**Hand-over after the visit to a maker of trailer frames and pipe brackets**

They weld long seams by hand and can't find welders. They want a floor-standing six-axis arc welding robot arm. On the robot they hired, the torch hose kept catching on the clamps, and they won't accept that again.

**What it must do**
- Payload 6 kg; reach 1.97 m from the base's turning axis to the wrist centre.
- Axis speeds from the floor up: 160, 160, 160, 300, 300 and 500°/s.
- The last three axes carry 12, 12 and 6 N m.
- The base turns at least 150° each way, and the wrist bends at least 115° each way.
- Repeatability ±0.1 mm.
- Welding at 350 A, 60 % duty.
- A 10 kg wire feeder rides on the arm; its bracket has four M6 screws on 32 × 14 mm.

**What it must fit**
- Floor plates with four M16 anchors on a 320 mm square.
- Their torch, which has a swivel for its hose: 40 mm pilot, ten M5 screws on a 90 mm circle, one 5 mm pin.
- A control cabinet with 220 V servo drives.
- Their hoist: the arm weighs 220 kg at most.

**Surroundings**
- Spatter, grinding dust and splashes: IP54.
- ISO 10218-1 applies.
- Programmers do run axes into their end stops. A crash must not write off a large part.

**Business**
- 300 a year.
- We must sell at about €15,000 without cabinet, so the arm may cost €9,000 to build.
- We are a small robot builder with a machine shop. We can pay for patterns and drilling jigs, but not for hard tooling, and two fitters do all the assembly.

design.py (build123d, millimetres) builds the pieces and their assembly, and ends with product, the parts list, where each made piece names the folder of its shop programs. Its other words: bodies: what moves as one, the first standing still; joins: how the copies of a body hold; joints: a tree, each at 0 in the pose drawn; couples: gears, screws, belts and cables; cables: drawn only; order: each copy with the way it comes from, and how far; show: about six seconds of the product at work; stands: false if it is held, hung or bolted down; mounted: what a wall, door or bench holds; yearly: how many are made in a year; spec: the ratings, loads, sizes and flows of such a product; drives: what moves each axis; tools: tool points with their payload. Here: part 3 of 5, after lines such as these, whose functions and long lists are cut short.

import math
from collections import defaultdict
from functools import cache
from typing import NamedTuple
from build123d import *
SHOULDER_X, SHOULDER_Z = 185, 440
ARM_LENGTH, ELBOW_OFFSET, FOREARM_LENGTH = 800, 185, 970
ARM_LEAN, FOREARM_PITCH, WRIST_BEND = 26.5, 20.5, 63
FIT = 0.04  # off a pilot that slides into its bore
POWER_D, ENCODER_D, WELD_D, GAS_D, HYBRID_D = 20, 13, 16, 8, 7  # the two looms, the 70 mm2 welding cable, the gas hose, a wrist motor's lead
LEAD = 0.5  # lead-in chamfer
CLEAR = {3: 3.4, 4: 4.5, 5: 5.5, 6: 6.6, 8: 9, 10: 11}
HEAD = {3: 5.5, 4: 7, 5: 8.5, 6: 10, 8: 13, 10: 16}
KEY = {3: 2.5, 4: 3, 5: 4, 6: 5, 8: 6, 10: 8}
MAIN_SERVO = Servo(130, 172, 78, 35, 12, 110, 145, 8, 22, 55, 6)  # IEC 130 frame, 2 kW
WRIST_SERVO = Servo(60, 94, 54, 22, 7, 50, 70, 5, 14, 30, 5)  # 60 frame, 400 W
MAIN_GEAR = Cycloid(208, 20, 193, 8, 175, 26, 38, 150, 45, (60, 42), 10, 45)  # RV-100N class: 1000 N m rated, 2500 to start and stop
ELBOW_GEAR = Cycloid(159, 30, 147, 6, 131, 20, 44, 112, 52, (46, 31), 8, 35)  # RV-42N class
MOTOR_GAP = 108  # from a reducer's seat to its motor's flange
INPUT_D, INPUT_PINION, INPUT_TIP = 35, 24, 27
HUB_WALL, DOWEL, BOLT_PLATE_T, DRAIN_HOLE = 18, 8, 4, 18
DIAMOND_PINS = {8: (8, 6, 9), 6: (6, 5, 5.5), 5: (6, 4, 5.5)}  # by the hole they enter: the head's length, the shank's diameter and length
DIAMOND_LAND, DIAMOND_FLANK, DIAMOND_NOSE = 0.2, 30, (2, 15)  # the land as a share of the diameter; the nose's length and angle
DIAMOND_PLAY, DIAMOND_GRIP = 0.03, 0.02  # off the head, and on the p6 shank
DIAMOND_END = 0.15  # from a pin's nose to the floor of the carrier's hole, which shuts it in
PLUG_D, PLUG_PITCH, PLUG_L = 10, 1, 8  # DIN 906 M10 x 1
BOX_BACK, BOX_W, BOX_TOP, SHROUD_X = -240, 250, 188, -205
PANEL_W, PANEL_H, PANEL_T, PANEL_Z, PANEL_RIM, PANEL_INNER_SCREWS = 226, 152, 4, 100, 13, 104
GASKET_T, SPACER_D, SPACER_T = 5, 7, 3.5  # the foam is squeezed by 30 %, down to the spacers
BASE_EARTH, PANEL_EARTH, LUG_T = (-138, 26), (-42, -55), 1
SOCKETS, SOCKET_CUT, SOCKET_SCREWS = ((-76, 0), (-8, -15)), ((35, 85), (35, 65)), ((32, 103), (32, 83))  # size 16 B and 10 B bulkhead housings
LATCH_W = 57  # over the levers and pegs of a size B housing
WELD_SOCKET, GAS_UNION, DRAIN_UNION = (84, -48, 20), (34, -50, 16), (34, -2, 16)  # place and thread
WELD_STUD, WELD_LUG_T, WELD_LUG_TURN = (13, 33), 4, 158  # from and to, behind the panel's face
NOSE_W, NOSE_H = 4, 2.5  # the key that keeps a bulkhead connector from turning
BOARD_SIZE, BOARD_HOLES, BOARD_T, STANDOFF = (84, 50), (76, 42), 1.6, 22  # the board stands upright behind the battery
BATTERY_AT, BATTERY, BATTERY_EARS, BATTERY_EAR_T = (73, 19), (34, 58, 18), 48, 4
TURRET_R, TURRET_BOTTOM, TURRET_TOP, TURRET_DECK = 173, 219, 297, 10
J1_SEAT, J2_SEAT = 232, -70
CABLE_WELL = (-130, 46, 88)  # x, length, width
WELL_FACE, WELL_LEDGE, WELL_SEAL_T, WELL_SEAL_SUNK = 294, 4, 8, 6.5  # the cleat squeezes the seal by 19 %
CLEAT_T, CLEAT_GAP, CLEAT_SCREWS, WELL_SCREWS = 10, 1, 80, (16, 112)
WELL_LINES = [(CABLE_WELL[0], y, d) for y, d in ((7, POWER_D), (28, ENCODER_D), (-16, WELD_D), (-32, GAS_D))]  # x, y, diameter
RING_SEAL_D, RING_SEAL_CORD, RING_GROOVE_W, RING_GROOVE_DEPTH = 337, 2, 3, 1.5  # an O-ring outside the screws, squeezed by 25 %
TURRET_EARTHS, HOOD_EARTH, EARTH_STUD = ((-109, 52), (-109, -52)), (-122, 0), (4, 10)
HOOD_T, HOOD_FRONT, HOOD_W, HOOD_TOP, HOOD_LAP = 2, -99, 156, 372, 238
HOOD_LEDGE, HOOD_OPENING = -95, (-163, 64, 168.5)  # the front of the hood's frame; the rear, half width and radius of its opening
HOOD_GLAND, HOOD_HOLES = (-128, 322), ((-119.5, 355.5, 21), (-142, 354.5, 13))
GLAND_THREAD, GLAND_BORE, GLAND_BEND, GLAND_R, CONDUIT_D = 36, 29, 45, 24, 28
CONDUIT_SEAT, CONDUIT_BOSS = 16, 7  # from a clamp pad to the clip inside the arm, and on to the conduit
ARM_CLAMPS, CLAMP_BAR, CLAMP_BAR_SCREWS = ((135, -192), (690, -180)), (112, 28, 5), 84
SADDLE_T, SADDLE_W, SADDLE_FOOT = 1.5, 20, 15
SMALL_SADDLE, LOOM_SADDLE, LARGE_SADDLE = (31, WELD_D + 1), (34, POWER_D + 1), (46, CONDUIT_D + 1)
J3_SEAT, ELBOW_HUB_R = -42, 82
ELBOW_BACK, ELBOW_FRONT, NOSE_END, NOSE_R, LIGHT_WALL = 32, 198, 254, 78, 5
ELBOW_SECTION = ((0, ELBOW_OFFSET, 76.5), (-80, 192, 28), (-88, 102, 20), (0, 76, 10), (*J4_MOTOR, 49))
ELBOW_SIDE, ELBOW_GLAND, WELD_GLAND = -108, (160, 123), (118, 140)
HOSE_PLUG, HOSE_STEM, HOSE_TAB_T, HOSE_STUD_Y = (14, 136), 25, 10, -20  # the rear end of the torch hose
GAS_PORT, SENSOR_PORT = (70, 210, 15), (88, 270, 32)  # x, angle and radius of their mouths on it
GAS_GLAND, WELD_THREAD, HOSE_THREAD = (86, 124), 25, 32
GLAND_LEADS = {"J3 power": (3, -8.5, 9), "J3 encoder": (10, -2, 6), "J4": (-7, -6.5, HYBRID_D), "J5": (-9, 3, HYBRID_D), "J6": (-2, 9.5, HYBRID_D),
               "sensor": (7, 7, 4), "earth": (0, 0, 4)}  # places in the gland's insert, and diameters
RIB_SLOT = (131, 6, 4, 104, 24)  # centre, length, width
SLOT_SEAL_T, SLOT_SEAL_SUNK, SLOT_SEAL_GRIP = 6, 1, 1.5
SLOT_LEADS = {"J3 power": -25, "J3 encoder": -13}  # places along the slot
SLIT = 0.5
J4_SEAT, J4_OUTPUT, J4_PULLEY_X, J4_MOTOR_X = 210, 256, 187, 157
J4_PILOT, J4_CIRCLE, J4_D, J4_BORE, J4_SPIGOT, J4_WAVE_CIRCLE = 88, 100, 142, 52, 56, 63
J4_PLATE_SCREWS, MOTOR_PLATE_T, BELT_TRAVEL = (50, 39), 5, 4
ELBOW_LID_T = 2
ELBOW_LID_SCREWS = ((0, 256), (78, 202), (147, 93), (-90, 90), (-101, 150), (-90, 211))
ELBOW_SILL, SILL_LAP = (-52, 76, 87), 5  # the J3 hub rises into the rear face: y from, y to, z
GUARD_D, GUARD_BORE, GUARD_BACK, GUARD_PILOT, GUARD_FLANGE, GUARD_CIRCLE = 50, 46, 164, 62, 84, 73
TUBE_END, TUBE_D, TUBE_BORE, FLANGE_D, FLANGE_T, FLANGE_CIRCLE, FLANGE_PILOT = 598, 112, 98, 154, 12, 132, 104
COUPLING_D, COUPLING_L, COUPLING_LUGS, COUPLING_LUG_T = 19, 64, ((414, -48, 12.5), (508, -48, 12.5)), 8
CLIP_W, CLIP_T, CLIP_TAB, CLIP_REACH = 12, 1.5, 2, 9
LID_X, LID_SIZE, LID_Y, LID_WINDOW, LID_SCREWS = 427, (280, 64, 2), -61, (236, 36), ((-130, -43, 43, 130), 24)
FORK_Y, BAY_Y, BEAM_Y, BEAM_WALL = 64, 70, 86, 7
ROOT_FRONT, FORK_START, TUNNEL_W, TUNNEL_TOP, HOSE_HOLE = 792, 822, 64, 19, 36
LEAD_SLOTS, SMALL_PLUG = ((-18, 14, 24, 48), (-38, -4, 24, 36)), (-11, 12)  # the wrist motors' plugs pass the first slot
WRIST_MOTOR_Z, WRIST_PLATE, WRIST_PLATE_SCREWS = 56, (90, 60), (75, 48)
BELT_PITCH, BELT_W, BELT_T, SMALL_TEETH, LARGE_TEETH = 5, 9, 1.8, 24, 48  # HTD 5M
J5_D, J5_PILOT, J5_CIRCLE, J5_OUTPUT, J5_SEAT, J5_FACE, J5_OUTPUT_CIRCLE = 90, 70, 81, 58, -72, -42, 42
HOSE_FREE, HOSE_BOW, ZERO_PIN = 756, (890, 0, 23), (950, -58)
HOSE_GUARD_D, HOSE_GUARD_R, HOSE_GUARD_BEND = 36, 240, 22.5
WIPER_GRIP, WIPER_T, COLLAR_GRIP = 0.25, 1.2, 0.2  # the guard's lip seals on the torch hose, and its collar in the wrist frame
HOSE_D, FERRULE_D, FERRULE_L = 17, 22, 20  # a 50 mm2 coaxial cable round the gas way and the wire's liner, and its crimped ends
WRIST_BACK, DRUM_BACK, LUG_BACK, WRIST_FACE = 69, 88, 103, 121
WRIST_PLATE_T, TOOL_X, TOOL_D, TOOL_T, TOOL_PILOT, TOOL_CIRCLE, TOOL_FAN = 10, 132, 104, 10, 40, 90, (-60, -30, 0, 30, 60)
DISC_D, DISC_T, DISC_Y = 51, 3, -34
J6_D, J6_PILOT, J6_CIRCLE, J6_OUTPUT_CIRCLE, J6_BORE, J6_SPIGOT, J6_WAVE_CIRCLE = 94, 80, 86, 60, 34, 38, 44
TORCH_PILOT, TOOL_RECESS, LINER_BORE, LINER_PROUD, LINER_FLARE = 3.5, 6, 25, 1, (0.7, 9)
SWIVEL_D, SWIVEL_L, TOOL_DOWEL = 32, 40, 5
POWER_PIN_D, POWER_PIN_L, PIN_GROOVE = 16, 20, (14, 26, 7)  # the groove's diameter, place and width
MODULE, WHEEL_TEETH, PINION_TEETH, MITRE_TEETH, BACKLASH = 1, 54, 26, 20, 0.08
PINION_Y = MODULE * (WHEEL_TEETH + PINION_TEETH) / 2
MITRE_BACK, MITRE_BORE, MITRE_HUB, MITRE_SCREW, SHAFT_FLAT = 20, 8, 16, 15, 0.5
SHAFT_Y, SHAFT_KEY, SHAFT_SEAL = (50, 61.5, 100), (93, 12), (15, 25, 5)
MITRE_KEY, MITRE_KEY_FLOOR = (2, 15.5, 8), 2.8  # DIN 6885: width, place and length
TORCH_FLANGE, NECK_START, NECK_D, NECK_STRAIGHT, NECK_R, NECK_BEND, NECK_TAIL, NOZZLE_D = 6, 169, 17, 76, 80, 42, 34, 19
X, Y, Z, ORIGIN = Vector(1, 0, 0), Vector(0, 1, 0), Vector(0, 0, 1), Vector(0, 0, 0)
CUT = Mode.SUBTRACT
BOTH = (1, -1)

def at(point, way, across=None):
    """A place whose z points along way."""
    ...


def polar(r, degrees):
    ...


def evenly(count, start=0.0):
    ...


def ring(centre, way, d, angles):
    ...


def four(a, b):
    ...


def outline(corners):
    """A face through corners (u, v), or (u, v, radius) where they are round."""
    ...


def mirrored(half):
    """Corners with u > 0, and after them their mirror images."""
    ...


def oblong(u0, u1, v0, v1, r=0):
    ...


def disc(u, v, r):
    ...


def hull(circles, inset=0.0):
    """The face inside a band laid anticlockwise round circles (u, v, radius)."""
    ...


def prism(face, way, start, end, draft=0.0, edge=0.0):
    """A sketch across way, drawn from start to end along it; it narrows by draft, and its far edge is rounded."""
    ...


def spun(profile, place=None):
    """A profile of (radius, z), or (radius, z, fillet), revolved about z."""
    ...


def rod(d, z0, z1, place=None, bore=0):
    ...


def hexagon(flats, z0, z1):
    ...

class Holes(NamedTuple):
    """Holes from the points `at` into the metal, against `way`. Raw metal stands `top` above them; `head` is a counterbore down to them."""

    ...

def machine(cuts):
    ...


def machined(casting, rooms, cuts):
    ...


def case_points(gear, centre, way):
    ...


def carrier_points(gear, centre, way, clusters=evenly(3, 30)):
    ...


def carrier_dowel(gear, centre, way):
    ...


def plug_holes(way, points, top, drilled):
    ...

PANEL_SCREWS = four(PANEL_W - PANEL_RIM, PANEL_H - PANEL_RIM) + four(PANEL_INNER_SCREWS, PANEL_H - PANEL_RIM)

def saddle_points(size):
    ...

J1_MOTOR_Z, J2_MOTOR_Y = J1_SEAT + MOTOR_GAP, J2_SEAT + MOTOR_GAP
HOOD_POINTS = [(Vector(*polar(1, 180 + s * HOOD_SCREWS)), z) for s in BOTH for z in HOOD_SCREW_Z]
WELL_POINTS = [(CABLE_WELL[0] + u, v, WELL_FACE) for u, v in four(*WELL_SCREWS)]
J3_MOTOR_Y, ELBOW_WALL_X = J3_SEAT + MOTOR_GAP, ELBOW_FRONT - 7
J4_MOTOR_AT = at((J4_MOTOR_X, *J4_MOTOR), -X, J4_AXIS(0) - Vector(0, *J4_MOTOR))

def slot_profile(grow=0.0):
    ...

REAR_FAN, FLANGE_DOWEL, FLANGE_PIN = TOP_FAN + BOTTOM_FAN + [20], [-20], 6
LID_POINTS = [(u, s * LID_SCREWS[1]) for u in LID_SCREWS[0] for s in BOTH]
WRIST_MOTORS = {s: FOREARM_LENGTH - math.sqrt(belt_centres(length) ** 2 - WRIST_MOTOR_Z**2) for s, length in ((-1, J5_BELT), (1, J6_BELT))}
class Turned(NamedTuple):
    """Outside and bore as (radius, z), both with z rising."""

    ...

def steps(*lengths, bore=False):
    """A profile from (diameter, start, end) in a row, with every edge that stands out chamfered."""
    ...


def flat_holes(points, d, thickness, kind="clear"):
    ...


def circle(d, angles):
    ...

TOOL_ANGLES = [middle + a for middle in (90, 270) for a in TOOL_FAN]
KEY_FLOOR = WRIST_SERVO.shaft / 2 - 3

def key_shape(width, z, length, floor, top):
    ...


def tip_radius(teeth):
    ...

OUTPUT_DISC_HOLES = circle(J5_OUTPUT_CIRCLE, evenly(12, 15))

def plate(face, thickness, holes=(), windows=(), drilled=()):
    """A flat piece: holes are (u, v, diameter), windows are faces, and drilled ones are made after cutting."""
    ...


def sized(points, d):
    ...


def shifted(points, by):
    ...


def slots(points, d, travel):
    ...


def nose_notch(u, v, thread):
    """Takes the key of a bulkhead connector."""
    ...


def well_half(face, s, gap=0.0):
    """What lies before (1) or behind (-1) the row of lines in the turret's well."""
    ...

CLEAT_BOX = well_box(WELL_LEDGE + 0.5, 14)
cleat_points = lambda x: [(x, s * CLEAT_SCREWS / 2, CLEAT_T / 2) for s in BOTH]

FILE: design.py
CLEAT_DRILLED = {
    1: [flat_holes(WELL_POINTS[:2], CLEAR[5], CLEAT_T), flat_holes(TURRET_EARTHS, CLEAR[4], CLEAT_T),
        Holes(-X, cleat_points(CABLE_WELL[0] + CLEAT_GAP / 2), 4, 14, "tap", pointed=True)],
    -1: [flat_holes(WELL_POINTS[2:], CLEAR[6], CLEAT_T), Holes(-X, cleat_points(CLEAT_BOX[0]), CLEAR[4], CABLE_WELL[0] - CLEAT_BOX[0])],
}


def cleat(s, drilled=True):
    return plate(well_half(oblong(*CLEAT_BOX, 10), s, CLEAT_GAP), CLEAT_T, WELL_LINES, (), CLEAT_DRILLED[s] * drilled)


def make_well_cleat():
    """With its cap it clamps the four lines to the turret, so that the well seal under it bears no pull"""
    return cleat(1)


def make_cleat_cap():
    return cleat(-1)


@cache
def bolt_plate(gear):
    """Spreads the preload of five carrier bolts over the aluminium: 135 MPa at most"""
    points = [(p.X, p.Y) for p in carrier_points(gear, ORIGIN, Z, [0])]
    return plate(hull(sized(points[:3] + points[:2:-1], gear.bolt + 1)), BOLT_PLATE_T, sized(points, CLEAR[gear.bolt]))


def make_shoulder_bolt_plate():
    return bolt_plate(MAIN_GEAR)


def make_elbow_bolt_plate():
    return bolt_plate(ELBOW_GEAR)


SOCKET_POINTS = [p for centre, pattern in zip(SOCKETS, SOCKET_SCREWS) for p in shifted(four(*pattern), centre)]
BOARD_POINTS, BATTERY_POINTS = shifted(four(*BOARD_HOLES[::-1]), BATTERY_AT), shifted(circle(BATTERY_EARS, evenly(2)), BATTERY_AT)
PANEL_DRILLED = [flat_holes([*SOCKET_POINTS, *BATTERY_POINTS, PANEL_EARTH], 4, PANEL_T, "tap through"),
                 flat_holes(BOARD_POINTS, 4.2, PANEL_T, "ream")]
PANEL_FACE = lambda inset=0: oblong(inset - PANEL_W / 2, PANEL_W / 2 - inset, inset - PANEL_H / 2, PANEL_H / 2 - inset, 4)


def make_connector_panel(drilled=PANEL_DRILLED):
    cuts = [*zip(SOCKETS, SOCKET_CUT), (BATTERY_AT, (BATTERY[0] + 1, BATTERY[1] + 1))]
    windows = [oblong(u - w / 2, u + w / 2, v - h / 2, v + h / 2, 2) for (u, v), (w, h) in cuts]
    holes = sized(PANEL_SCREWS, CLEAR[4]) + [(u, v, d + 0.5) for u, v, d in (WELD_SOCKET, GAS_UNION, DRAIN_UNION)]
    return plate(PANEL_FACE(), PANEL_T, holes, [*windows, nose_notch(*WELD_SOCKET)], drilled)


def make_panel_gasket():
    return plate(PANEL_FACE(), GASKET_T, sized(PANEL_SCREWS, SPACER_D), [PANEL_FACE(PANEL_RIM)])


def make_elbow_lid():
    face = hull(ELBOW_SECTION, 0.5) - oblong(ELBOW_SILL[0] + 2, ELBOW_SILL[1] - 2, 40, ELBOW_SILL[2] - SILL_LAP, 2)
    holes = sized(ELBOW_LID_SCREWS, CLEAR[4]) + [(0, ELBOW_OFFSET, HOSE_THREAD + 0.5)]
    return plate(face.face(), ELBOW_LID_T, holes, [nose_notch(0, ELBOW_OFFSET, HOSE_THREAD)])


def make_slot_seal():
    """Closes the rib's slot round the J3 leads, which are laid in through slits; the slot squeezes these shut"""
    slits = [oblong(0, RIB_SLOT[4], v - SLIT / 2, v + SLIT / 2) for v in SLOT_LEADS.values()]
    return plate(slot_profile(SLOT_SEAL_GRIP), SLOT_SEAL_T, [(0, v, GLAND_LEADS[lead][2]) for lead, v in SLOT_LEADS.items()], slits)


def make_tube_lid():
    return plate(oblong(-LID_SIZE[0] / 2, LID_SIZE[0] / 2, -LID_SIZE[1] / 2, LID_SIZE[1] / 2, 6), LID_SIZE[2], sized(LID_POINTS, CLEAR[4]))


def make_output_disc():
    """Spreads the load of the J5 output screws over the soft casting."""
    return plate(disc(0, 0, DISC_D / 2), DISC_T, sized(OUTPUT_DISC_HOLES, CLEAR[3]))


MOTOR_PLATE_DRILLED = [flat_holes(circle(WRIST_SERVO.circle, evenly(4, 45)), 5, MOTOR_PLATE_T, "tap through")]


def make_elbow_motor_plate(drilled=MOTOR_PLATE_DRILLED):
    """Its slots set the J4 belt's tension"""
    u, v = J4_PLATE_SCREWS
    face = (hull(((0, 0, 40), (u + 2, -v, 7), (u + 2, v, 7))) & oblong(-WRIST_SERVO.frame / 2, 80, -60, 60)).face()
    return plate(face, MOTOR_PLATE_T, [(0, 0, WRIST_SERVO.pilot + 0.3)], slots([(u, s * v) for s in BOTH], CLEAR[5], BELT_TRAVEL), drilled)


@cache
def make_wrist_motor_plate(drilled=True):
    """Its slots set a wrist belt's tension"""
    w, h = WRIST_PLATE[0] / 2, WRIST_PLATE[1] / 2
    return plate(oblong(-w, w, -h, h, 5), MOTOR_PLATE_T, [(0, 0, WRIST_SERVO.pilot + 0.3)], slots(four(*WRIST_PLATE_SCREWS), CLEAR[5], BELT_TRAVEL),
                 MOTOR_PLATE_DRILLED * drilled)

BAR_POINTS = [(s * CLAMP_BAR_SCREWS / 2, 0) for s in BOTH]
BAR_DRILLED = [flat_holes(saddle_points(SMALL_SADDLE), 5, CLAMP_BAR[2], "tap through")]


@cache
def make_clamp_bar(drilled=True):
    w, h, t = CLAMP_BAR
    return plate(oblong(-w / 2, w / 2, -h / 2, h / 2, 3), t, sized(BAR_POINTS, CLEAR[6]), (), BAR_DRILLED * drilled)


def saddle(size):
    w, h, t = size[0] / 2, size[1], SADDLE_T
    half = [(w + t + SADDLE_FOOT, 0), (w + t + SADDLE_FOOT, t), (w + t, t, t), (w + t, h + t, 2 * t)], [(w, h, t), (w, 0, 2 * t)]
    flipped = [[(-c[0], *c[1:]) for c in part[::-1]] for part in half]
    with BuildPart() as strap:
        add(prism(outline(half[0] + flipped[0] + flipped[1] + half[1]), Y, -SADDLE_W / 2, SADDLE_W / 2))
        machine([flat_holes(saddle_points(size), CLEAR[5], t)])
    return strap.part


def make_loom_saddle():
    return saddle(LOOM_SADDLE)


@cache
def make_small_saddle():
    return saddle(SMALL_SADDLE)


def make_large_saddle():
    return saddle(LARGE_SADDLE)


HOOD_SILL, HOOD_END = WELL_FACE + SPACER_T, -math.sqrt(TURRET_R**2 - (HOOD_W / 2) ** 2)
HOOD_Z, HOOD_ARC = (HOOD_SILL + HOOD_T, HOOD_TOP - HOOD_T), math.degrees(math.asin((HOOD_W / 2 + HOOD_T) / TURRET_R))


def hood_holes(s):
    return [(*HOOD_GLAND, GLAND_THREAD + 0.5), *(HOOD_HOLES if s < 0 else ())]


def hood_plan(front):
    return (disc(0, 0, TURRET_R) & oblong(-2 * TURRET_R, front, -HOOD_W / 2, HOOD_W / 2, 2 * HOOD_T)).face()


def make_hood():
    """Front and flanks of the box over the well through which the harness rises. Top, frame and back are welded on all round."""
    w, t = HOOD_W / 2, HOOD_T
    half = (HOOD_FRONT, w, 2 * t), (HOOD_END, w), (HOOD_END, w - t), (HOOD_FRONT - t, w - t, t)
    with BuildPart() as hood:
        add(prism(outline([*half, *((x, -y, *rounded) for x, y, *rounded in half[::-1])]), Z, *HOOD_Z))
        for s in BOTH:
            machine(Holes(Y * s, [(x, s * w, z)], d, t) for x, z, d in hood_holes(s))
    return hood.part


def make_hood_top():
    return plate(hood_plan(HOOD_FRONT), HOOD_T, [(*HOOD_EARTH, EARTH_STUD[0])])


def hood_land(thickness):
    back, half, r = HOOD_OPENING
    return plate(hood_plan(HOOD_LEDGE), thickness, (), [(disc(0, 0, r) & oblong(back, HOOD_FRONT - HOOD_T, -half, half, 5)).face()])


def make_hood_frame():
    """Passes over the cleat, and carries the gasket"""
    return hood_land(HOOD_T)


def make_hood_gasket():
    """The hood's four screws hold it squeezed by 30 % on the turret's milled land"""
    return hood_land(GASKET_T)


def make_hood_back():
    with BuildPart() as back:
        with BuildSketch(Plane.XZ.rotated((0, 0, 180 - HOOD_ARC))):
            Polygon((TURRET_R, HOOD_LAP), (TURRET_R + HOOD_T, HOOD_LAP), (TURRET_R + HOOD_T, HOOD_TOP), (TURRET_R, HOOD_TOP), align=None)
        revolve(axis=Axis.Z, revolution_arc=2 * HOOD_ARC)
        machine(Holes(way, [way * (TURRET_R + HOOD_T) + Z * z], CLEAR[4], HOOD_T + 1, top=1) for way, z in HOOD_POINTS)
    return back.part


def make_battery_board():
    """Shares the backup battery among the six absolute encoders"""
    w, h = BOARD_SIZE
    return plate(oblong(-w / 2, w / 2, -h / 2, h / 2), BOARD_T, sized(four(*BOARD_HOLES), 3.2))


# ---------------------------------------------------------------- Bought: servo motors. z runs from the flange to the encoder, and the plugs face +x


def servo_sizes(m):
    """Scale against the 130 frame, the journals' and the bearings' radius, and where the stator's room ends."""
    return m.frame / 130, m.shaft / 2 + 1.5, round(0.22 * m.frame), round(0.68 * m.length)


def servo_plugs(m):
    """Where the power lead and the encoder lead leave; the small motors have one plug for both."""
    if m.frame < 100:
        return ((m.frame / 2 + 8, SMALL_PLUG[0], m.length - 30),) * 2
    return (m.frame / 2 + 26, 0, m.length - 32), (m.cap_d / 2 + 14, 14, m.length + 17)


@cache
def make_servo_case(m):
    k, _, seat, end = servo_sizes(m)
    half, notch = m.frame / 2, m.circle / math.sqrt(8) - HEAD[m.screw] / 2 - 1.5
    power, encoder = servo_plugs(m)
    with BuildPart() as case:
        with BuildSketch():
            Rectangle(m.frame, m.frame)
            Circle(m.circle / 2 + m.screw + 2 * k - 1, mode=Mode.INTERSECT)
        extrude(amount=m.length)
        with BuildSketch(Plane.XY.offset(m.flange)):
            with Locations(*four(2 * (notch + 20), 2 * (notch + 20))):
                RectangleRounded(40, 40, 8 * k)
        extrude(amount=m.length, mode=CUT)
        with BuildSketch(Plane.XY.offset(m.flange + 6 * k)):
            with PolarLocations(half, 4), Locations((0, -33 * k), (0, -26 * k), (0, 26 * k), (0, 33 * k)):
                Rectangle(4 * k, 3.5 * k)
        extrude(amount=m.length - m.flange - 20 * k, mode=CUT)
        add(Turned(steps((m.pilot - FIT, -max(5 * k, 2.5), 2))).solid())
        add(prism(disc(0, 0, m.cap_d / 2), Z, m.length - 1, m.length + m.cap, edge=2))
        if m.frame > 100:
            with BuildSketch(Plane.XY.offset(m.length)), PolarLocations(m.cap_d / 2 + 4, 4, 55):
                Circle(5)
            extrude(amount=5)
            add(prism(oblong(-18, 18, power[2] - 18, power[2] + 18, 3), X, half - 3, half + 12))
            add(rod(18, -22, -13, at(encoder, X)))
        else:
            add(prism(oblong(power[1] - SMALL_PLUG[1] / 2, power[1] + SMALL_PLUG[1] / 2, power[2] - 8, power[2] + 8, 2), X, half - 4, power[0]))
        machine([flat_holes(circle(m.circle, evenly(4, 45)), CLEAR[m.screw], m.flange)])
        add(spun([(0, -6), (m.shaft / 2 + 0.1, -6), (m.shaft / 2 + 0.1, 2), (seat, 2), (seat, 2 + 12 * k), (54 * k, m.flange + 6 * k), (54 * k, end),
                  (seat, end), (seat, end + 12 * k), (50 * k, end + 12 * k),
                  (50 * k, m.length - 4), (m.cap_d / 2 - 6, m.length - 4), (m.cap_d / 2 - 6, m.length + m.cap - 3), (0, m.length + m.cap - 3)]),
                  mode=CUT)
    return case.part


def servo_screws(m):
    """The bright heads on a large motor's end shield, encoder cap and socket."""
    rear = [Pos(*p, m.length) for p in circle(126, evenly(4, 24))] + [Pos(*p, m.length + 5) for p in circle(m.cap_d + 9, evenly(4, 55))]
    return rear + [at((m.frame / 2 + 12, u, servo_plugs(m)[0][2] + v), X) for u, v in four(27, 27)]


@cache
def make_servo_screw():
    return socketed([(0, 0), (3.5, 0), (3.5, 2.5), (3, 3), (0, 3)], 3, 3, 2)


@cache
def make_servo_plug(flats, length):
    """The nut of a keyed plug; z = 0 where its lead leaves."""
    return hexagon(flats, -length, -5).fuse(rod(flats - 3, -5, 0))


@cache
def make_servo_stator(m):
    k, _, _, end = servo_sizes(m)
    a, b = m.flange + 20 * k, end - 13 * k
    return spun([(33 * k, a), (36 * k, a), (38 * k, a - 10 * k), (49 * k, a - 10 * k), (51 * k, a), (54 * k, a), (54 * k, b), (51 * k, b),
                 (49 * k, b + 10 * k), (38 * k, b + 10 * k), (36 * k, b), (33 * k, b)])


@cache
def make_servo_rotor(m):
    k, journal, _, end = servo_sizes(m)
    a, b, r = m.flange + 20 * k, end - 13 * k, m.shaft / 2 - 0.01
    with BuildPart() as rotor:
        add(spun([(0, -m.reach), (r - LEAD, -m.reach), (r, LEAD - m.reach), (r, 2.2), (journal - 0.02, 2.2), (journal - 0.02, a), (32 * k, a),
                  (32 * k, b), (journal - 0.02, b),
                  (journal - 0.02, m.length - 6), (4, m.length - 6), (4, m.length + m.cap - 8), (0, m.length + m.cap - 8)]))
        add(key_shape(m.key, 2 + 0.2 * m.reach - m.reach, 0.4 * m.reach, 0, r + 0.4 * m.key))
        if m.frame > 100:
            machine([SHAFT_END(m)])
    return rotor.part


SHAFT_END = lambda m: Holes(-Z, [(0, 0, -m.reach)], 6, 17, "tap")


@cache
def make_servo_bearing(m):
    k, journal, seat, _ = servo_sizes(m)
    return rod(2 * seat, 0, 12 * k, bore=2 * journal)


@cache
def make_servo_brake(m):
    k, journal, _, end = servo_sizes(m)
    a, b = end + 14 * k, m.length - 7
    return spun([(journal + 0.5, a), (44 * k, a), (44 * k, a + 8 * k), (50 * k, a + 8 * k), (50 * k, b), (journal + 0.5, b)])


@cache
def make_servo_encoder(m):
    return rod(m.cap_d - 12, m.length + 1, m.length + m.cap - 6, bore=8.1)


# ---------------------------------------------------------------- Bought: cycloidal reducers. z runs from the case's seat to the output

ECCENTRIC, RACE_W, CRANK_D, CAM_D, POST_D, SPUR_Z = 1.5, 12, 12, 20, 20, (-36, -28)
ORING_Z, ORING_D = -6, 3


def gear_stack(g):
    """The case's pilot radius, and where the room of the two discs begins and ends."""
    return g.pilot / 2, RACE_W - g.sunk, g.nose - 8 - RACE_W


@cache
def make_reducer_case(g):
    r, low, high = gear_stack(g)
    fit, groove, lip = r - FIT / 2, r - 0.8 * ORING_D, g.output / 2 + 0.05
    with BuildPart() as case:
        add(spun([(r - 6, -g.sunk), (fit - 1, -g.sunk), (fit, 1 - g.sunk), (fit, ORING_Z - 2), (groove, ORING_Z - 2), (groove, ORING_Z + 2),
                  (fit, ORING_Z + 2), (fit, 0), (g.d / 2, 0), (g.d / 2, g.flange - 1),
                  (g.d / 2 - 1, g.flange), (r + 1, g.flange), (r + 1, g.nose), (lip, g.nose), (lip, g.nose - 7), (r - 6, g.nose - 7), (r - 6, high),
                  (r - 10, high), (r - 10, low), (r - 6, low)]))
        machine([Holes(Z, case_points(g, (0, 0, g.flange), Z), CLEAR[g.screw], g.flange)])
    return case.part


def carrier_taps(g):
    return Holes(Z, carrier_points(g, (0, 0, g.face), Z), g.bolt, 2 * g.bolt, "tap")


def carrier_outlet(g):
    """Grease that is pumped in behind the reducer leaves here, beyond its discs."""
    return plug_holes(Z, [(0, 0, g.face)], 0, g.face - gear_stack(g)[2])


@cache
def make_reducer_carrier(g):
    r, low, high = gear_stack(g)
    out = (g.output - FIT) / 2
    with BuildPart() as carrier:
        add(rod(2 * r - 34, -g.sunk, low, bore=INPUT_PINION + 2))
        add(spun([(0, high), (r - 17, high), (r - 17, g.nose - 7.5), (out, g.nose - 7.5), (out, g.face - 1), (out - 1, g.face), (0, g.face)]))
        with BuildSketch(Plane.XY.offset(low)), PolarLocations(g.crank, 3, 30):
            Circle(POST_D / 2)
        extrude(amount=high - low)
        with BuildSketch(Plane.XY.offset(-g.sunk)), PolarLocations(g.crank, 3, 90):
            Circle(CRANK_D / 2)
        extrude(amount=g.sunk + high + 8, mode=CUT)
        machine([carrier_taps(g), carrier_outlet(g),
                 Holes(Z, carrier_dowel(g, (0, 0, g.face), Z), DOWEL, DIAMOND_PINS[DOWEL][0] + DIAMOND_END, "blind")])
    return carrier.part


@cache
def make_reducer_bearing(g):
    """One of the angular-contact pair that carries the joint."""
    r = g.pilot / 2
    return spun([(r - 17, 0), (r - 13, 0), (r - 11.5, 2), (r - 10, 0), (r - 6.03, 0), (r - 6.03, RACE_W - 0.1), (r - 10, RACE_W - 0.1),
                 (r - 11.5, RACE_W - 2), (r - 13, RACE_W - 0.1), (r - 17, RACE_W - 0.1)])


@cache
def make_reducer_disc(g):
    r, low, high = gear_stack(g)
    with BuildPart() as wheel:
        with BuildSketch():
            Circle(r - 10 - ECCENTRIC - 0.2)
            Circle(INPUT_PINION / 2 + 3, mode=CUT)
            with PolarLocations(g.crank, 3, 30):
                Circle(POST_D / 2 + ECCENTRIC + 0.5, mode=CUT)
            with PolarLocations(g.crank, 3, 90):
                Circle(CAM_D / 2, mode=CUT)
        extrude(amount=(high - low) / 2 - 0.5)
    return wheel.part


@cache
def make_reducer_crank(g):
    _, low, high = gear_stack(g)
    with BuildPart() as crank:
        add(rod(CRANK_D, SPUR_Z[0], high + 8))
        add(rod(2 * g.crank - INPUT_PINION - 0.6, *SPUR_Z))
        for s, z in ((1, low + 0.25), (-1, (low + high) / 2 + 0.25)):
            add(rod(CAM_D, z, z + (high - low) / 2 - 0.5, Pos(s * ECCENTRIC, 0)))
    return crank.part


@cache
def make_input_gear():
    """Comes with the reducer, bored and keyed for the motor; z as on the motor."""
    m, tip = MAIN_SERVO, INPUT_TIP - MOTOR_GAP
    with BuildPart() as gear:
        add(spun([(CLEAR[6] / 2, tip), (INPUT_PINION / 2, tip), (INPUT_PINION / 2, -m.reach - 8), (INPUT_D / 2 - 1.5, -m.reach - 8),
                  (INPUT_D / 2, -m.reach - 4), (INPUT_D / 2, -5.5),
                  (m.shaft / 2 + LEAD, -5.5), (m.shaft / 2, -6), (m.shaft / 2, -m.reach), (CLEAR[6] / 2, -m.reach)]))
        add(prism(oblong(0, m.shaft / 2 + 2.8, -m.key / 2, m.key / 2), Z, -m.reach, 0), mode=CUT)
    return gear.part


# ---------------------------------------------------------------- Bought: strain-wave reducers. z runs from the mounting face to the output


class Wave(NamedTuple):
    """Sections (radius, z) of fixed ring, flexspline with output, and wave generator; the crossed rollers (radius, z, size); the holes of each."""

    ring: list
    output: list
    generator: list
    rollers: tuple
    holes: tuple


def taps(z, way, d, size, angles, depth):
    return Holes(way, ring((0, 0, z), Z, d, angles), size, depth, "tap")


def vee(r, z, size, s):
    """Half of the roller track, cut into a face at radius r; s is 1 where the metal lies outside."""
    return [(r + s * 0.25, z - size), (r + s * (size + 0.25), z), (r + s * 0.25, z + size)]


J4_WAVE = Wave(
    [(35.2, -5), (43.5, -5), ((J4_PILOT - FIT) / 2, -4.5), ((J4_PILOT - FIT) / 2, 0), (56.25, 0), *vee(56.5, 26, 4, -1), (56.25, 34), (40, 34),
     (40, 3), (35.2, 3)],
    [(GUARD_PILOT / 2, 49), (GUARD_PILOT / 2, 36), (38.8, 36), (38.8, 4), (39.8, 4), (39.8, 34.5), (56.75, 34.5), *vee(56.5, 26, 4, 1)[::-1],
     (56.75, 16), (J4_D / 2, 16), (J4_D / 2, 46),
     ((FLANGE_PILOT - FIT) / 2, 46), ((FLANGE_PILOT - FIT) / 2, 48.5), (FLANGE_PILOT / 2 - LEAD, 49)],
    [(J4_BORE / 2, -26), ((J4_SPIGOT - FIT) / 2, -26), ((J4_SPIGOT - FIT) / 2, -23), (35, -23), (35, 5), (38.6, 5), (38.6, 17), (30.9, 17),
     (30.9, 45), (J4_BORE / 2, 45)],
    (56.5, 26, 4),
    ([taps(0, -Z, J4_CIRCLE, 5, evenly(12, 6), 12)],
     [taps(46, Z, FLANGE_CIRCLE, 5, REAR_FAN, 11), taps(49, Z, GUARD_CIRCLE, 3, evenly(4, 45), 7),
      Holes(Z, ring((0, 0, 46), Z, FLANGE_CIRCLE, FLANGE_DOWEL), DIAMOND_PINS[FLANGE_PIN][1], 6, "blind")],
     [taps(-23, -Z, J4_WAVE_CIRCLE, 3, evenly(6, 30), 8)]),
)
J5_END = J5_FACE - J5_SEAT
J5_WAVE = Wave(
    [(7.1, -12), (34, -12), (34, -8), (J5_D / 2, -8), (J5_D / 2, 0), ((J5_PILOT - FIT) / 2, 0), ((J5_PILOT - FIT) / 2, 9), (34.5, 9.5), (30.75, 9.5),
     *vee(30.5, 5, 2.5, 1)[::-1], (30.75, 0.5), (25.6, 0.5), (25.6, -9), (7.1, -9)],
    [(0, J5_END), (0, 21.5), (24.4, 21.5), (24.4, -8), (25.4, -8), (25.4, 21.5), (26, 21.5), (26, 1), (30.25, 1), *vee(30.5, 5, 2.5, -1), (30.25, 9.5),
     ((J5_OUTPUT - FIT) / 2, 9.5), ((J5_OUTPUT - FIT) / 2, J5_END - LEAD), (J5_OUTPUT / 2 - LEAD, J5_END)],
    [(0, -28), (6.5, -28), (6.99, -27.5), (6.99, -13), (9, -13), (9, -12.1), (7, -12.1), (7, -8.9), (9, -8.9), (9, -7.5), (24.2, -7.5), (24.2, 0),
     (0, 0)],
    (30.5, 5, 2.5),
    ([Holes(Z, ring((0, 0, 0), Z, J5_CIRCLE, evenly(8)), CLEAR[4], 8)], [taps(J5_END, Z, J5_OUTPUT_CIRCLE, 3, evenly(12, 15), 6.5)], []),
)
J6_WAVE = Wave(
    [(25.2, -26), (46.5, -26), ((J6_D - FIT) / 2, -25.5), ((J6_D - FIT) / 2, 0), ((J6_PILOT - FIT) / 2, 0), ((J6_PILOT - FIT) / 2, 2.5), (37.5, 2.5),
     *vee(37.25, -5, 2.5, 1)[::-1], (37.5, -11), (31, -11), (31, -22), (25.2, -22)],
    [(TOOL_PILOT / 2, 11), (TOOL_PILOT / 2, 7.5), (J6_BORE / 2, 7.5), (J6_BORE / 2, -10), (29.8, -10), (29.8, -21), (30.8, -21), (30.8, -10.5),
     (37, -10.5), *vee(37.25, -5, 2.5, -1), (37, 11)],
    [(J6_BORE / 2, -34), ((J6_SPIGOT - FIT) / 2, -34), ((J6_SPIGOT - FIT) / 2, -32), (25, -32), (25, -27), (26.5, -27), (26.5, -26.1), (25, -26.1),
     (25, -21.9), (26.5, -21.9), (26.5, -20), (29.6, -20), (29.6, -13), (J6_BORE / 2, -13)],
    (37.25, -5, 2.5),
    ([taps(0, Z, J6_CIRCLE, 3, evenly(8, 22.5), 7)],
     [taps(11, Z, J6_OUTPUT_CIRCLE, 4, evenly(8, 22.5), 9), Holes(Z, [(J6_OUTPUT_CIRCLE / 2, 0, 11)], DIAMOND_PINS[TOOL_DOWEL][1], 6, "blind")],
     [taps(-32, -Z, J6_WAVE_CIRCLE, 3, evenly(6, 30), 6)]),
)


def make_wave_ring(w):
    return machined(spun(w.ring), [], w.holes[0])


def make_wave_output(w):
    return machined(spun(w.output), [], w.holes[1])


def make_wave_generator(w):
    shaft = spun(w.generator)
    return machined(shaft if w.holes[2] else shaft.fuse(key_shape(WRIST_SERVO.key, -20, 12, 0, 9)), [], w.holes[2])


def make_wave_rollers(w):
    r, z, size = w.rollers
    return spun([(r - size - 0.2, z), (r, z - size - 0.2), (r + size + 0.2, z), (r, z + size + 0.2)])


# ---------------------------------------------------------------- Bought: torch. z runs from the tool flange, and the neck bends toward -y

NECK_END = Pos(0, -NECK_R, NECK_START + NECK_STRAIGHT) * Rot(NECK_BEND, 0, 0) * Pos(0, NECK_R, 0)
PIN_Z = -3, FERRULE_L - 3, FERRULE_L + POWER_PIN_L - 3  # the mouth, the shoulder and the tip of the hose's power pin
SWIVEL_TAP = Holes(Y, [(0, SWIVEL_D / 2, PIN_GROOVE[1])], 6, (SWIVEL_D - POWER_PIN_D) / 2 + 1, "tap through")


def make_torch_mount():
    """Flange and shock sensor."""
    with BuildPart() as mount:
        add(spun([(SWIVEL_D / 2, -TORCH_PILOT), (TOOL_PILOT / 2 - LEAD, -TORCH_PILOT), ((TOOL_PILOT - FIT) / 2, LEAD - TORCH_PILOT),
                  ((TOOL_PILOT - FIT) / 2, 0), (TOOL_D / 2, 0), (TOOL_D / 2, TORCH_FLANGE), (37, TORCH_FLANGE), (36, 11), (31, 13), (31, 18),
                  (34, 20),
                  (34, 50), (35.5, 51), (35.5, 56), (34.5, 57), (35, 62), (38, 68), (38.5, 86), (37.5, 87), (37.5, 89), (38.5, 90), (37, 100),
                  (33, 106), (6, 106), (6, SWIVEL_L), (SWIVEL_D / 2, SWIVEL_L)]))
        for s in BOTH:
            add(prism(oblong(-9, 9, 28, 49, 2), X, s * 28, s * 36))
        machine([flat_holes(circle(TOOL_CIRCLE, TOOL_ANGLES), CLEAR[5], TORCH_FLANGE), Holes(-Z, [(TOOL_CIRCLE / 2, 0, 0)], 5.05, 5.2, "blind")])
        machine([Holes(Y, SWIVEL_TAP.at, 7, 1, top=TOOL_D / 2)])  # the way to the swivel's set screw
    return mount.part


def make_torch_swivel():
    """The hose ends in this rotary joint for current, gas, wire and the sensor's contact, so J6 does not twist it"""
    mouth, shoulder, tip = PIN_Z
    bore = steps((FERRULE_D + 0.2, mouth, shoulder), (POWER_PIN_D, shoulder, tip + 1), (6, tip + 1, SWIVEL_L), bore=True)
    return machined(Turned(steps((SWIVEL_D - FIT, mouth, SWIVEL_L)), bore).solid(), [], [SWIVEL_TAP])


def make_power_pin():
    """The front end of the torch hose, crimped on. It passes guard and liner, plugs into the swivel, and a set screw locks its groove"""
    (mouth, shoulder, tip), (floor, middle, width), d = PIN_Z, PIN_GROOVE, POWER_PIN_D - FIT
    groove = middle - width / 2, middle + width / 2
    return Turned(steps((FERRULE_D, mouth, shoulder), (d, shoulder, groove[0]), (floor, *groove), (d, groove[1], tip)),
                  steps((HOSE_D, mouth, shoulder - 2), (6, shoulder - 2, tip), bore=True)).solid()


def make_torch_boot():
    ribs = [p for k in range(3) for p in ((31 - 2.5 * k, 107 + 8 * k), (31.5 - 2.5 * k, 110 + 8 * k), (26.5 - 2.5 * k, 112.5 + 8 * k))]
    return spun([(6, 106), (29, 106), *ribs, (22, 132), (6, 132)])


def make_neck_clamp():
    with BuildPart() as clamp:
        add(spun([(6, 132), (22, 132), (23, 134), (23, 157), (21, 160), (15, 160), (15, NECK_START - 2), (13, NECK_START), (6, NECK_START)]))
        add(prism(oblong(-14, 14, 10, 30, 3), Z, 136, 157))
        machine([Holes(X * s, [(s * 14, 24, 147)], 7, 3, "blind") for s in BOTH])
    return clamp.part


def make_neck_insulator():
    return rod(NECK_D + 2, NECK_START, NECK_START + 14, bore=NECK_D)


def make_swan_neck():
    with BuildPart() as neck:
        add(rod(NECK_D, NECK_START, NECK_START + NECK_STRAIGHT, bore=6))
        with BuildSketch(Plane.XY.offset(NECK_START + NECK_STRAIGHT)):
            Circle(NECK_D / 2)
            Circle(3, mode=CUT)
        revolve(axis=Axis((0, -NECK_R, NECK_START + NECK_STRAIGHT), X), revolution_arc=NECK_BEND)
        add(rod(NECK_D, 0, NECK_TAIL, NECK_END, 6))
    return neck.part


def make_tip_holder():
    return spun([(3, 0), (NECK_D / 2, 0), (NECK_D / 2, 14), (6, 14), (6, 48), (3, 48)])


def make_gas_nozzle():
    r = NOZZLE_D / 2
    return spun([(6, 14), (r - 1.5, 14), (r - 1.5, 30), (r, 31), (r + 0.7, 35), (r + 0.7, 46), (r, 47), (r, 76), (r - 1, 82), (r - 2.5, 82),
                 (r - 2, 40), (6, 40)])


def make_contact_tip():
    return spun([(0.7, 40), (3, 40), (3, 48), (4, 48), (4, 78), (2.2, 85), (0.7, 85)])


def make_hose_guard():
    """The soft ribbed sleeve of the torch hose. It snaps into the wrist frame's flange, and beyond the tunnel it bows with the hose, toward +x.

    A lip in its collar shuts the forearm. The power pin opens it from behind, and the hose turns in it with J4.
    """
    straight, bore, wall, crest, r, pitch = HOSE_FREE - TUBE_END, LINER_BORE / 2, 14, HOSE_GUARD_D / 2, HOSE_HOLE / 2, 13
    centre, count = Pos(HOSE_GUARD_R, 0, straight), round(HOSE_GUARD_R * math.radians(HOSE_GUARD_BEND) / pitch)
    collar, lip = r + COLLAR_GRIP, HOSE_D / 2 - WIPER_GRIP
    ribs = [Pos(0, 0, z) for z in range(34, straight, pitch)]
    ribs += [centre * Rot(0, HOSE_GUARD_BEND * (k + 0.5) / count, 0) * Pos(-HOSE_GUARD_R, 0) for k in range(count)]
    with BuildPart() as guard:
        add(spun([(bore + 2, -9), (r - 1, -9), (r + 0.7, -3), (collar, -3), (collar, 15), (r + 0.7, 15), (r + 0.7, 19), (wall, 22), (wall, straight),
                  (bore, straight), (bore, -0.5), (lip + WIPER_T, 5), (lip, 5), (bore, -3)]))
        with BuildSketch(Plane.XY.offset(straight)):
            Circle(wall)
            Circle(bore, mode=CUT)
        revolve(axis=Axis(centre.position, Y), revolution_arc=HOSE_GUARD_BEND)
        add([spun([(wall - 0.5, -5.4), (crest, -3), (crest, 3), (wall - 0.5, 5.4)], place) for place in ribs])
    return guard.part


# ---------------------------------------------------------------- Bought: standard parts


def shank(d, length):
    return [(0, -length), (d / 2 - 0.12 * d, -length), (d / 2, 0.12 * d - length), (d / 2, 0)]


def socketed(profile, flats, top, depth):
    with BuildPart() as screw:
        add(spun(profile))
        add(hexagon(flats, top - depth, top + 1), mode=CUT)
    return screw.part


@cache
def make_cap_screw(d, length):
    return socketed(shank(d, length) + [(HEAD[d] / 2, 0), (HEAD[d] / 2, 0.9 * d), (HEAD[d] / 2 - 0.1 * d, d), (0, d)], KEY[d], d, 0.55 * d)


@cache
def make_button_screw(d, length):
    return socketed(shank(d, length) + [(0.95 * d, 0), (0.95 * d, 0.08 * d), (0.86 * d, 0.22 * d), (0.39 * d, 0.55 * d), (0, 0.55 * d)], 0.625 * d,
                    0.55 * d, 0.35 * d)


@cache
def make_sunk_screw(d, length):
    return socketed(shank(d, length)[:3] + [(d / 2, -0.62 * d), (1.12 * d, 0), (0, 0)], 0.6 * d, 0, 0.4 * d)


@cache
def make_set_screw(d, length):
    return socketed(shank(d, length) + [(0, 0)], d / 2, 0, min(0.6 * d, length / 2))


@cache
def make_dowel(d, length):
    return Turned(steps((d, 0, length))).solid()


@cache
def make_diamond_pin(d):
    """Its two lands clock a flange, and leave it free along x, where the pilot centres it; z = 0 on the shoulder"""
    (height, shank_d, length), (nose_l, nose_angle) = DIAMOND_PINS[d], DIAMOND_NOSE
    r, root, land = (d - DIAMOND_PLAY) / 2, (shank_d + DIAMOND_GRIP) / 2, DIAMOND_LAND * d / 2
    waist = land + r * math.tan(math.radians(DIAMOND_FLANK))
    with BuildPart() as pin:
        add(spun([(0, 0), (r, 0), (r, height - nose_l), (r - nose_l * math.tan(math.radians(nose_angle)), height), (0, height)]))
        with BuildSketch():
            add(outline(mirrored(((land, -r), (waist, 0), (land, r)))))
        extrude(amount=height, mode=Mode.INTERSECT)
        add(spun([(0, -length), (root - LEAD, -length), (root, LEAD - length), (root, 0), (0, 0)]))
    return pin.part


@cache
def make_washer(bore, d, width):
    return rod(d, 0, width, bore=bore)


def raceway(size, play):
    bore, d, width = size
    r = (bore + 0.32 * (d - bore)) / 2 + play
    return [(r, 0), (r, 0.3 * width), (r + 0.2 * width, width / 2), (r, 0.7 * width), (r, width)]


@cache
def make_inner_ring(size):
    r, width = size[0] / 2, size[2]
    return spun([(r + 0.3, 0), *raceway(size, 0), (r + 0.3, width), (r, width - 0.3), (r, 0.3)])


@cache
def make_outer_ring(size):
    r, width = size[1] / 2, size[2]
    return spun([(r - 0.3, 0), (r, 0.3), (r, width - 0.3), (r - 0.3, width), *raceway(size, 0.1)[::-1]])


@cache
def make_oil_seal(bore, d, width):
    r, lip = d / 2, bore / 2
    return spun([(lip + 1, 0), (r, 0), (r, width), (r - 1.2, width), (r - 1.2, 1.2), (lip + 2, 1.2), (lip + 1.5, 0.8 * width), (lip, 0.8 * width),
                 (lip, 0.5 * width)])


@cache
def make_o_ring(g):
    return Solid.make_torus(g.pilot / 2 - 0.4 * ORING_D, ORING_D / 2)


def make_ring_seal():
    return Solid.make_torus(RING_SEAL_D / 2, RING_SEAL_CORD / 2)


@cache
def make_belt(teeth, centres):
    """z runs across the belt, and x from the motor's pulley to the other."""
    wheels = ((0, 0, tip_radius(SMALL_TEETH) + 0.02), (centres, 0, tip_radius(teeth) + 0.02))
    return prism(hull(wheels, -BELT_T), Z, -BELT_W / 2, BELT_W / 2).cut(prism(hull(wheels), Z, -BELT_W, BELT_W))


def make_shaft_key():
    return key_shape(WRIST_SERVO.key, *SHAFT_KEY, KEY_FLOOR, KEY_FLOOR + WRIST_SERVO.key)


@cache
def make_mitre_key():
    return key_shape(*MITRE_KEY, MITRE_KEY_FLOOR, MITRE_KEY_FLOOR + MITRE_KEY[0])


MITRE_TAP = Holes(Y, [(0, MITRE_HUB / 2, MITRE_SCREW)], 4, (MITRE_HUB - MITRE_BORE) / 2 + 0.6, "tap through")


@cache
def make_mitre_gear():
    """The apex of its cones lies at the origin, and its hub toward +z."""
    pitch, lean, face = MODULE * MITRE_TEETH / 2, math.sqrt(0.5), 0.68
    flank = [(-1.25, 0.98), (-0.6, 0.9), (0, 0.73), (0.5, 0.53), (1, 0.28)]  # height over the pitch cone and half thickness, in modules
    cone = lambda h: (pitch + h * MODULE * lean, pitch - h * MODULE * lean)
    corners = [polar(pitch * cone(h)[0] / cone(h)[1], a + s * math.degrees(t * MODULE / cone(h)[0])) for a in evenly(MITRE_TEETH) for s in (-1, 1)
               for h, t in flank[::-s]]
    sections = [Wire.make_polygon([(u * z / pitch, v * z / pitch, z) for u, v in corners]) for z in (5, 12)]
    (tip_r, tip_z), (root_r, root_z), bore = cone(1.1), cone(-1.6), MITRE_BORE / 2
    with BuildPart() as gear:
        add(Solid.make_loft(sections, True))
        add(spun([(bore, face * root_z), (face * root_r, face * root_z), (face * tip_r, face * tip_z), (tip_r, tip_z),
                  (MITRE_HUB / 2, 2 * pitch - MITRE_HUB / 2), (bore, 2 * pitch - MITRE_HUB / 2)]), mode=Mode.INTERSECT)
        add(rod(MITRE_HUB, root_z - 0.2, MITRE_BACK, bore=MITRE_BORE))
        add(prism(oblong(0, bore + 1, -MITRE_KEY[0] / 2, MITRE_KEY[0] / 2), Z, 0, MITRE_BACK), mode=CUT)
        machine([MITRE_TAP])
    return gear.part


@cache
def make_gland(thread, bore, length):
    """z = 0 on the wall, and the thread through it toward -z."""
    with BuildPart() as gland:
        add(hexagon(thread + 4, 0, 0.22 * length))
        add(spun([(0, -13), (thread / 2, -13), (thread / 2, 0), (thread / 2 + 1, 0.25 * length), (thread / 2 + 3, 0.3 * length),
                  (thread / 2 + 3, 0.85 * length), (thread / 2, length), (0, length)]))
        add(rod(bore, -14, length + 1), mode=CUT)
    return gland.part


def make_conduit_gland():
    """With a split rubber insert that grips each lead; without it the plugs pass one by one."""
    with BuildPart() as gland:
        add(make_gland(GLAND_THREAD, GLAND_BORE, 32))
        add(plate(disc(0, 0, GLAND_BORE / 2 + 1), 8, GLAND_LEADS.values()))
    return gland.part


def nose(thread, z0, z1):
    return prism(oblong(-NOSE_W / 2, NOSE_W / 2, thread / 2 - 1, thread / 2 + NOSE_H), Z, z0, z1)


def make_welding_socket():
    """A 13 mm bayonet socket outside, a key in the panel, and an M10 stud for the cable's lug inside."""
    r, (root, tip) = WELD_SOCKET[2] / 2, WELD_STUD
    body = spun([(0, -tip), (5, -tip), (5, -root), (r, -root), (r, 0), (r + 5, 0), (r + 5, 20), (r + 3, 22), (6.5, 22), (6.5, -4), (0, -4)])
    return body.fuse(nose(WELD_SOCKET[2], 0.5 - PANEL_T, 0))


def lug_palm(play=0):
    return hull(((0, 0, 11 + play), (19, 0, 8 + play)))


def lug_barrel(bend):
    return Pos(19, 0, WELD_D / 2) * Rot(0, 90 - bend, 0)


def make_welding_lug(bend):
    """z = 0 on the stud's shoulder; the barrel points toward +x, and rises by the angle bend."""
    with BuildPart() as lug:
        add(plate(lug_palm(), WELD_LUG_T, [(0, 0, 10.5)]))
        add(lug_barrel(bend) * spun([(0, -2), (5, -2), (9.5, 8), (9.5, 28), (WELD_D / 2, 28), (WELD_D / 2, 20), (0, 20)]))
    return lug.part


def make_nut(d, flats, height):
    return hexagon(flats, 0, height).cut(rod(d, -1, height + 1))


def make_terminal_cap():
    """Covers nut and stud; z = 0 on the lug."""
    top = WELD_STUD[1] - WELD_STUD[0] - WELD_LUG_T
    return spun([(10.5, 0), (12, 0), (12, 12), (8, top + 2), (0, top + 2), (0, top), (4.9, top), (4.9, 11), (10.5, 11)])


def make_tube_fitting():
    """A push-in fitting; z = 0 on the face that it is screwed into."""
    return hexagon(13, 0, 16).fuse(rod(PLUG_D, -PLUG_L, 0)).cut(rod(6, -9, 4), rod(GAS_D, 4, 17))


def make_drain_union():
    """As the gas union, with a blanking plug in its outer end."""
    return make_gland(DRAIN_UNION[2], GAS_D, 18).fuse(spun([(0, 6), (GAS_D / 2, 6), (GAS_D / 2, 18), (6, 18), (6, 24), (0, 24)]))


@cache
def make_lead_coupling():
    """Plug and socket, mated; z = 0 in its clip."""
    r, end = COUPLING_D / 2, COUPLING_L / 2
    return spun([(0, -end), (5.5, -end), (r, 8 - end), (r, 8), (r - 1.5, 8), (r - 1.5, 10), (r, 10), (r, end - 8), (5.5, end), (0, end)])


CONDUIT_CLIP_TAP = Holes(-Z, [ORIGIN], 6, CONDUIT_BOSS + 0.5, "tap through")


@cache
def make_conduit_clip():
    """z = 0 on its boss in the arm; the conduit runs along x."""
    eye = at((0, 0, CONDUIT_BOSS + CONDUIT_D / 2), X)
    with BuildPart() as clip:
        add(rod(CONDUIT_D + 2 * CLIP_T, -7, 7, eye))
        add(rod(CLIP_W, 0, CONDUIT_BOSS + 1))
        add(rod(CONDUIT_D, -8, 8, eye), mode=CUT)
        machine([CONDUIT_CLIP_TAP])
    return clip.part


@cache
def make_earth_lug():
    """z = 0 on the metal, and the wire leaves toward +x."""
    with BuildPart() as lug:
        add(plate(hull(((0, 0, 4), (8, 0, 2))), LUG_T, [(0, 0, 4.3)]))
        add(rod(5, 7, 15, at((0, 0, 2.6), X), 4))
    return lug.part


GLAND_MOUTH = Pos(GLAND_R, 0, 8) * Rot(0, GLAND_BEND, 0) * Pos(-GLAND_R, 0, 22)


@cache
def make_angled_gland():
    """As the straight one; it bends toward +x."""
    with BuildPart() as gland:
        add(hexagon(GLAND_THREAD + 4, 0, 8).fuse(rod(GLAND_THREAD, -13, 0)).cut(rod(GLAND_BORE, -14, 9)))
        with BuildSketch(Plane.XY.offset(8)):
            Circle(GLAND_THREAD / 2)
            Circle(GLAND_BORE / 2, mode=CUT)
        revolve(axis=Axis((GLAND_R, 0, 8), Y), revolution_arc=GLAND_BEND)
        add(GLAND_MOUTH * Turned(steps((GLAND_THREAD + 6, -22, 0)), [(GLAND_BORE / 2, -22), (GLAND_BORE / 2, 0)]).solid())
    return gland.part

GAS_PORT_AT, SENSOR_PORT_AT = (at((*polar(r, angle), x), Vector(*polar(1, angle)), Z) for x, angle, r in (GAS_PORT, SENSOR_PORT))
GAS_TAP = plug_holes(GAS_PORT_AT.z_axis.direction, [GAS_PORT_AT.position], 0, 0)._replace(drilled=PLUG_L + 2)
HOSE_STUD, HOSE_TAB = (HOSE_STUD_Y, WELD_GLAND[1] - ELBOW_OFFSET), HOSE_PLUG[1] - HOSE_TAB_T
STUD_L = WELD_STUD[1] - WELD_STUD[0]


def make_hose_connector():
    """The rear end of the torch hose, which is crimped into its ferrule. Wire comes in along its axis, current by the stud on its tab, gas by a
    fitting, and the sensor's lead by a keyed plug. It is keyed in the elbow's lid and held by a nut outside.

    The three joints are made behind the elbow, and the slack is drawn back through the glands as the lid goes on.
    """
    (back, front), collar = HOSE_PLUG, ELBOW_BACK + 6
    outside = steps((HOSE_THREAD, back, ELBOW_BACK), (HOSE_THREAD + 8, ELBOW_BACK, collar), (HOSE_STEM, collar, front),
                    (FERRULE_D, front, front + FERRULE_L))
    with BuildPart() as connector:
        add(Turned(outside).solid())
        add(nose(HOSE_THREAD, ELBOW_BACK - ELBOW_LID_T + 0.2, ELBOW_BACK))
        add(prism(hull(((0, 0, 10), (*HOSE_STUD, 12))), Z, HOSE_TAB, front - 1))
        add(rod(27, HOSE_TAB - 3, front - 1, Pos(HOSE_STUD)))
        add(Pos(HOSE_STUD) * Rot(0, 0, 180) * prism(lug_palm(0.2), Z, HOSE_TAB - 4, HOSE_TAB), mode=CUT)  # keeps the lug from turning
        add(rod(10, HOSE_TAB - STUD_L, HOSE_TAB, Pos(HOSE_STUD)))
        add(rod(16, -GAS_PORT[2], 0, GAS_PORT_AT))
        add(rod(10, -SENSOR_PORT[2], 0, SENSOR_PORT_AT))
        for d, start, end in ((10, back, ELBOW_BACK), (6, ELBOW_BACK, front), (HOSE_D, front, front + FERRULE_L)):
            add(rod(d, start, end), mode=CUT)
        add(rod(4, -GAS_PORT[2], 0, GAS_PORT_AT), mode=CUT)
        machine([GAS_TAP])
    return connector.part


@cache
def make_locknut(thread):
    return hexagon(thread + 5, 0, 5).cut(rod(thread, -1, 6))


def make_grommet(hole, bore, lip, wall=2):
    r = hole / 2
    return spun([(bore / 2, -3), (r + lip, -3), (r + lip, 0), (r, 0), (r, wall), (r + lip, wall), (r + lip, wall + 3), (bore / 2, wall + 3)])


def make_socket(pattern):
    """A keyed bulkhead housing with its insert, which goes in from outside with its loom on; z = 0 on the panel."""
    half = pattern[1] / 2
    with BuildPart() as socket:
        add(prism(oblong(-21.5, 21.5, -half - 5, half + 5, 4), Z, 0, 4))
        add(prism(oblong(-19, 19, 5.5 - half, half - 5.5, 5), Z, 4, 27))
        add(prism(oblong(-16, 16, 10.5 - half, half - 10.5, 3), Z, -16, 0))
        add(prism(outline(((-16, 9.5 - half), (16, 9.5 - half), (16, half - 14.5), (11, half - 9.5), (-16, half - 9.5))), Z, 12, 28), mode=CUT)
        for s in BOTH:  # the two locking levers, shut, with their pegs
            peg, bar, cheek = (s * (half - 24), 12), (s * (half + 6.5), 22), LATCH_W / 2 - 2
            add(prism(disc(*bar, 2), X, -cheek, cheek))
            for side in BOTH:
                add(prism(disc(*peg, 4), X, side * 18, side * LATCH_W / 2))
                add(prism(hull(((*peg, 6), (*bar, 2.4))), X, side * (cheek - 1.5), side * cheek))
        machine([flat_holes(four(*pattern), CLEAR[4], 4)])
    return socket.part


def clip_eye(d):
    return -CLIP_REACH - d / 2, d / 2 + CLIP_T


@cache
def make_loom_clip(d):
    """A P-clip with its tab on z = 0; what it holds runs along x."""
    with BuildPart() as clip:
        with BuildSketch(Plane.YZ):
            with Locations(clip_eye(d)):
                Circle(d / 2 + CLIP_T)
            add(oblong(clip_eye(d)[0], 4.5, 0, CLIP_TAB))
            with Locations(clip_eye(d)):
                Circle(d / 2, mode=CUT)
        extrude(amount=CLIP_W / 2, both=True)
        machine([flat_holes([(0, 0)], CLEAR[5], CLIP_TAB)])
    return clip.part


def make_battery():
    """It sits in a window of the panel, with its lid outside; z = 0 on the panel."""
    w, h = BATTERY[0] / 2, BATTERY[1] / 2
    with BuildPart() as box:
        add(prism(oblong(-w, w, -h, h, 3), Z, 0, -BATTERY[2], edge=2))
        add(prism(oblong(-w - 4, w + 4, -h - 4, h + 4, 5), Z, 0, BATTERY_EAR_T))
        add(prism(hull([(u, v, 6) for u, v in circle(BATTERY_EARS, evenly(2))]), Z, 0, BATTERY_EAR_T))
        add(prism(oblong(-w - 1, w + 1, -h - 1, h + 1, 4), Z, BATTERY_EAR_T, BATTERY_EAR_T + 4, edge=1.5))
        machine([flat_holes(circle(BATTERY_EARS, evenly(2)), CLEAR[4], BATTERY_EAR_T)])
    return box.part


# ---------------------------------------------------------------- Where every copy stands, in the order of assembly

GROUND = Location()
ARM = Pos(SHOULDER_X, 0, SHOULDER_Z) * Rot(0, -ARM_LEAN, 0)
ELBOW = ARM * Pos(0, 0, ARM_LENGTH) * Rot(0, ARM_LEAN - FOREARM_PITCH, 0)
FOREARM = ELBOW * Pos(0, 0, ELBOW_OFFSET)
WRIST = FOREARM * Pos(FOREARM_LENGTH, 0, 0) * Rot(0, WRIST_BEND, 0)
PANEL = at((SHROUD_X - SPACER_T - PANEL_T, 0, PANEL_Z), X, Y)
TOOL = WRIST * at((TOOL_X, 0, 0), X, Y)
TORCH = TOOL * Pos(0, 0, TOOL_T)
MOTORS = {
    "J1": at((0, 0, J1_MOTOR_Z), Z, Y),
    "J2": at((SHOULDER_X, J2_MOTOR_Y, SHOULDER_Z), Y, -Z),
    "J3": ELBOW * at((0, J3_MOTOR_Y, 0), Y, X),
    "J4": ELBOW * J4_MOTOR_AT,
    **{joint: FOREARM * at((WRIST_MOTORS[s], s * BAY_Y, WRIST_MOTOR_Z), -Y * s, X * s) for joint, s in (("J5", -1), ("J6", 1))},
}
REDUCERS = {
    "J1": at((0, 0, J1_SEAT), -Z, -X),
    "J2": at((SHOULDER_X, J2_SEAT, SHOULDER_Z), -Y, X),
    "J3": ELBOW * at((0, J3_SEAT, 0), -Y, X),
    "J4": FOREARM * at((J4_SEAT, 0, 0), X, Y),
    "J5": WRIST * Rot(0, -WRIST_BEND, 0) * at((0, J5_SEAT, 0), Y, X),
    "J6": WRIST * at((WRIST_FACE, 0, 0), X, Y),
}
CARRIERS = {"J1": REDUCERS["J1"], "J2": ARM * at((0, J2_SEAT, 0), -Y, X), "J3": ARM * at((0, J3_SEAT, ARM_LENGTH), -Y, X)}
PINION_AT, SHAFT_AT = WRIST * at((0, PINION_Y, 0), X, Y), WRIST * at(ORIGIN, Y, X) * Rot(0, 0, 180 / MITRE_TEETH - 180 / PINION_TEETH)
PLACES, BODIES, JOINS = defaultdict(list), defaultdict(list, base=[]), []


def point(frame, p=ORIGIN):
    return (frame * Pos(p)).position


def heading(frame, way=Z):
    return point(frame, way) - frame.position
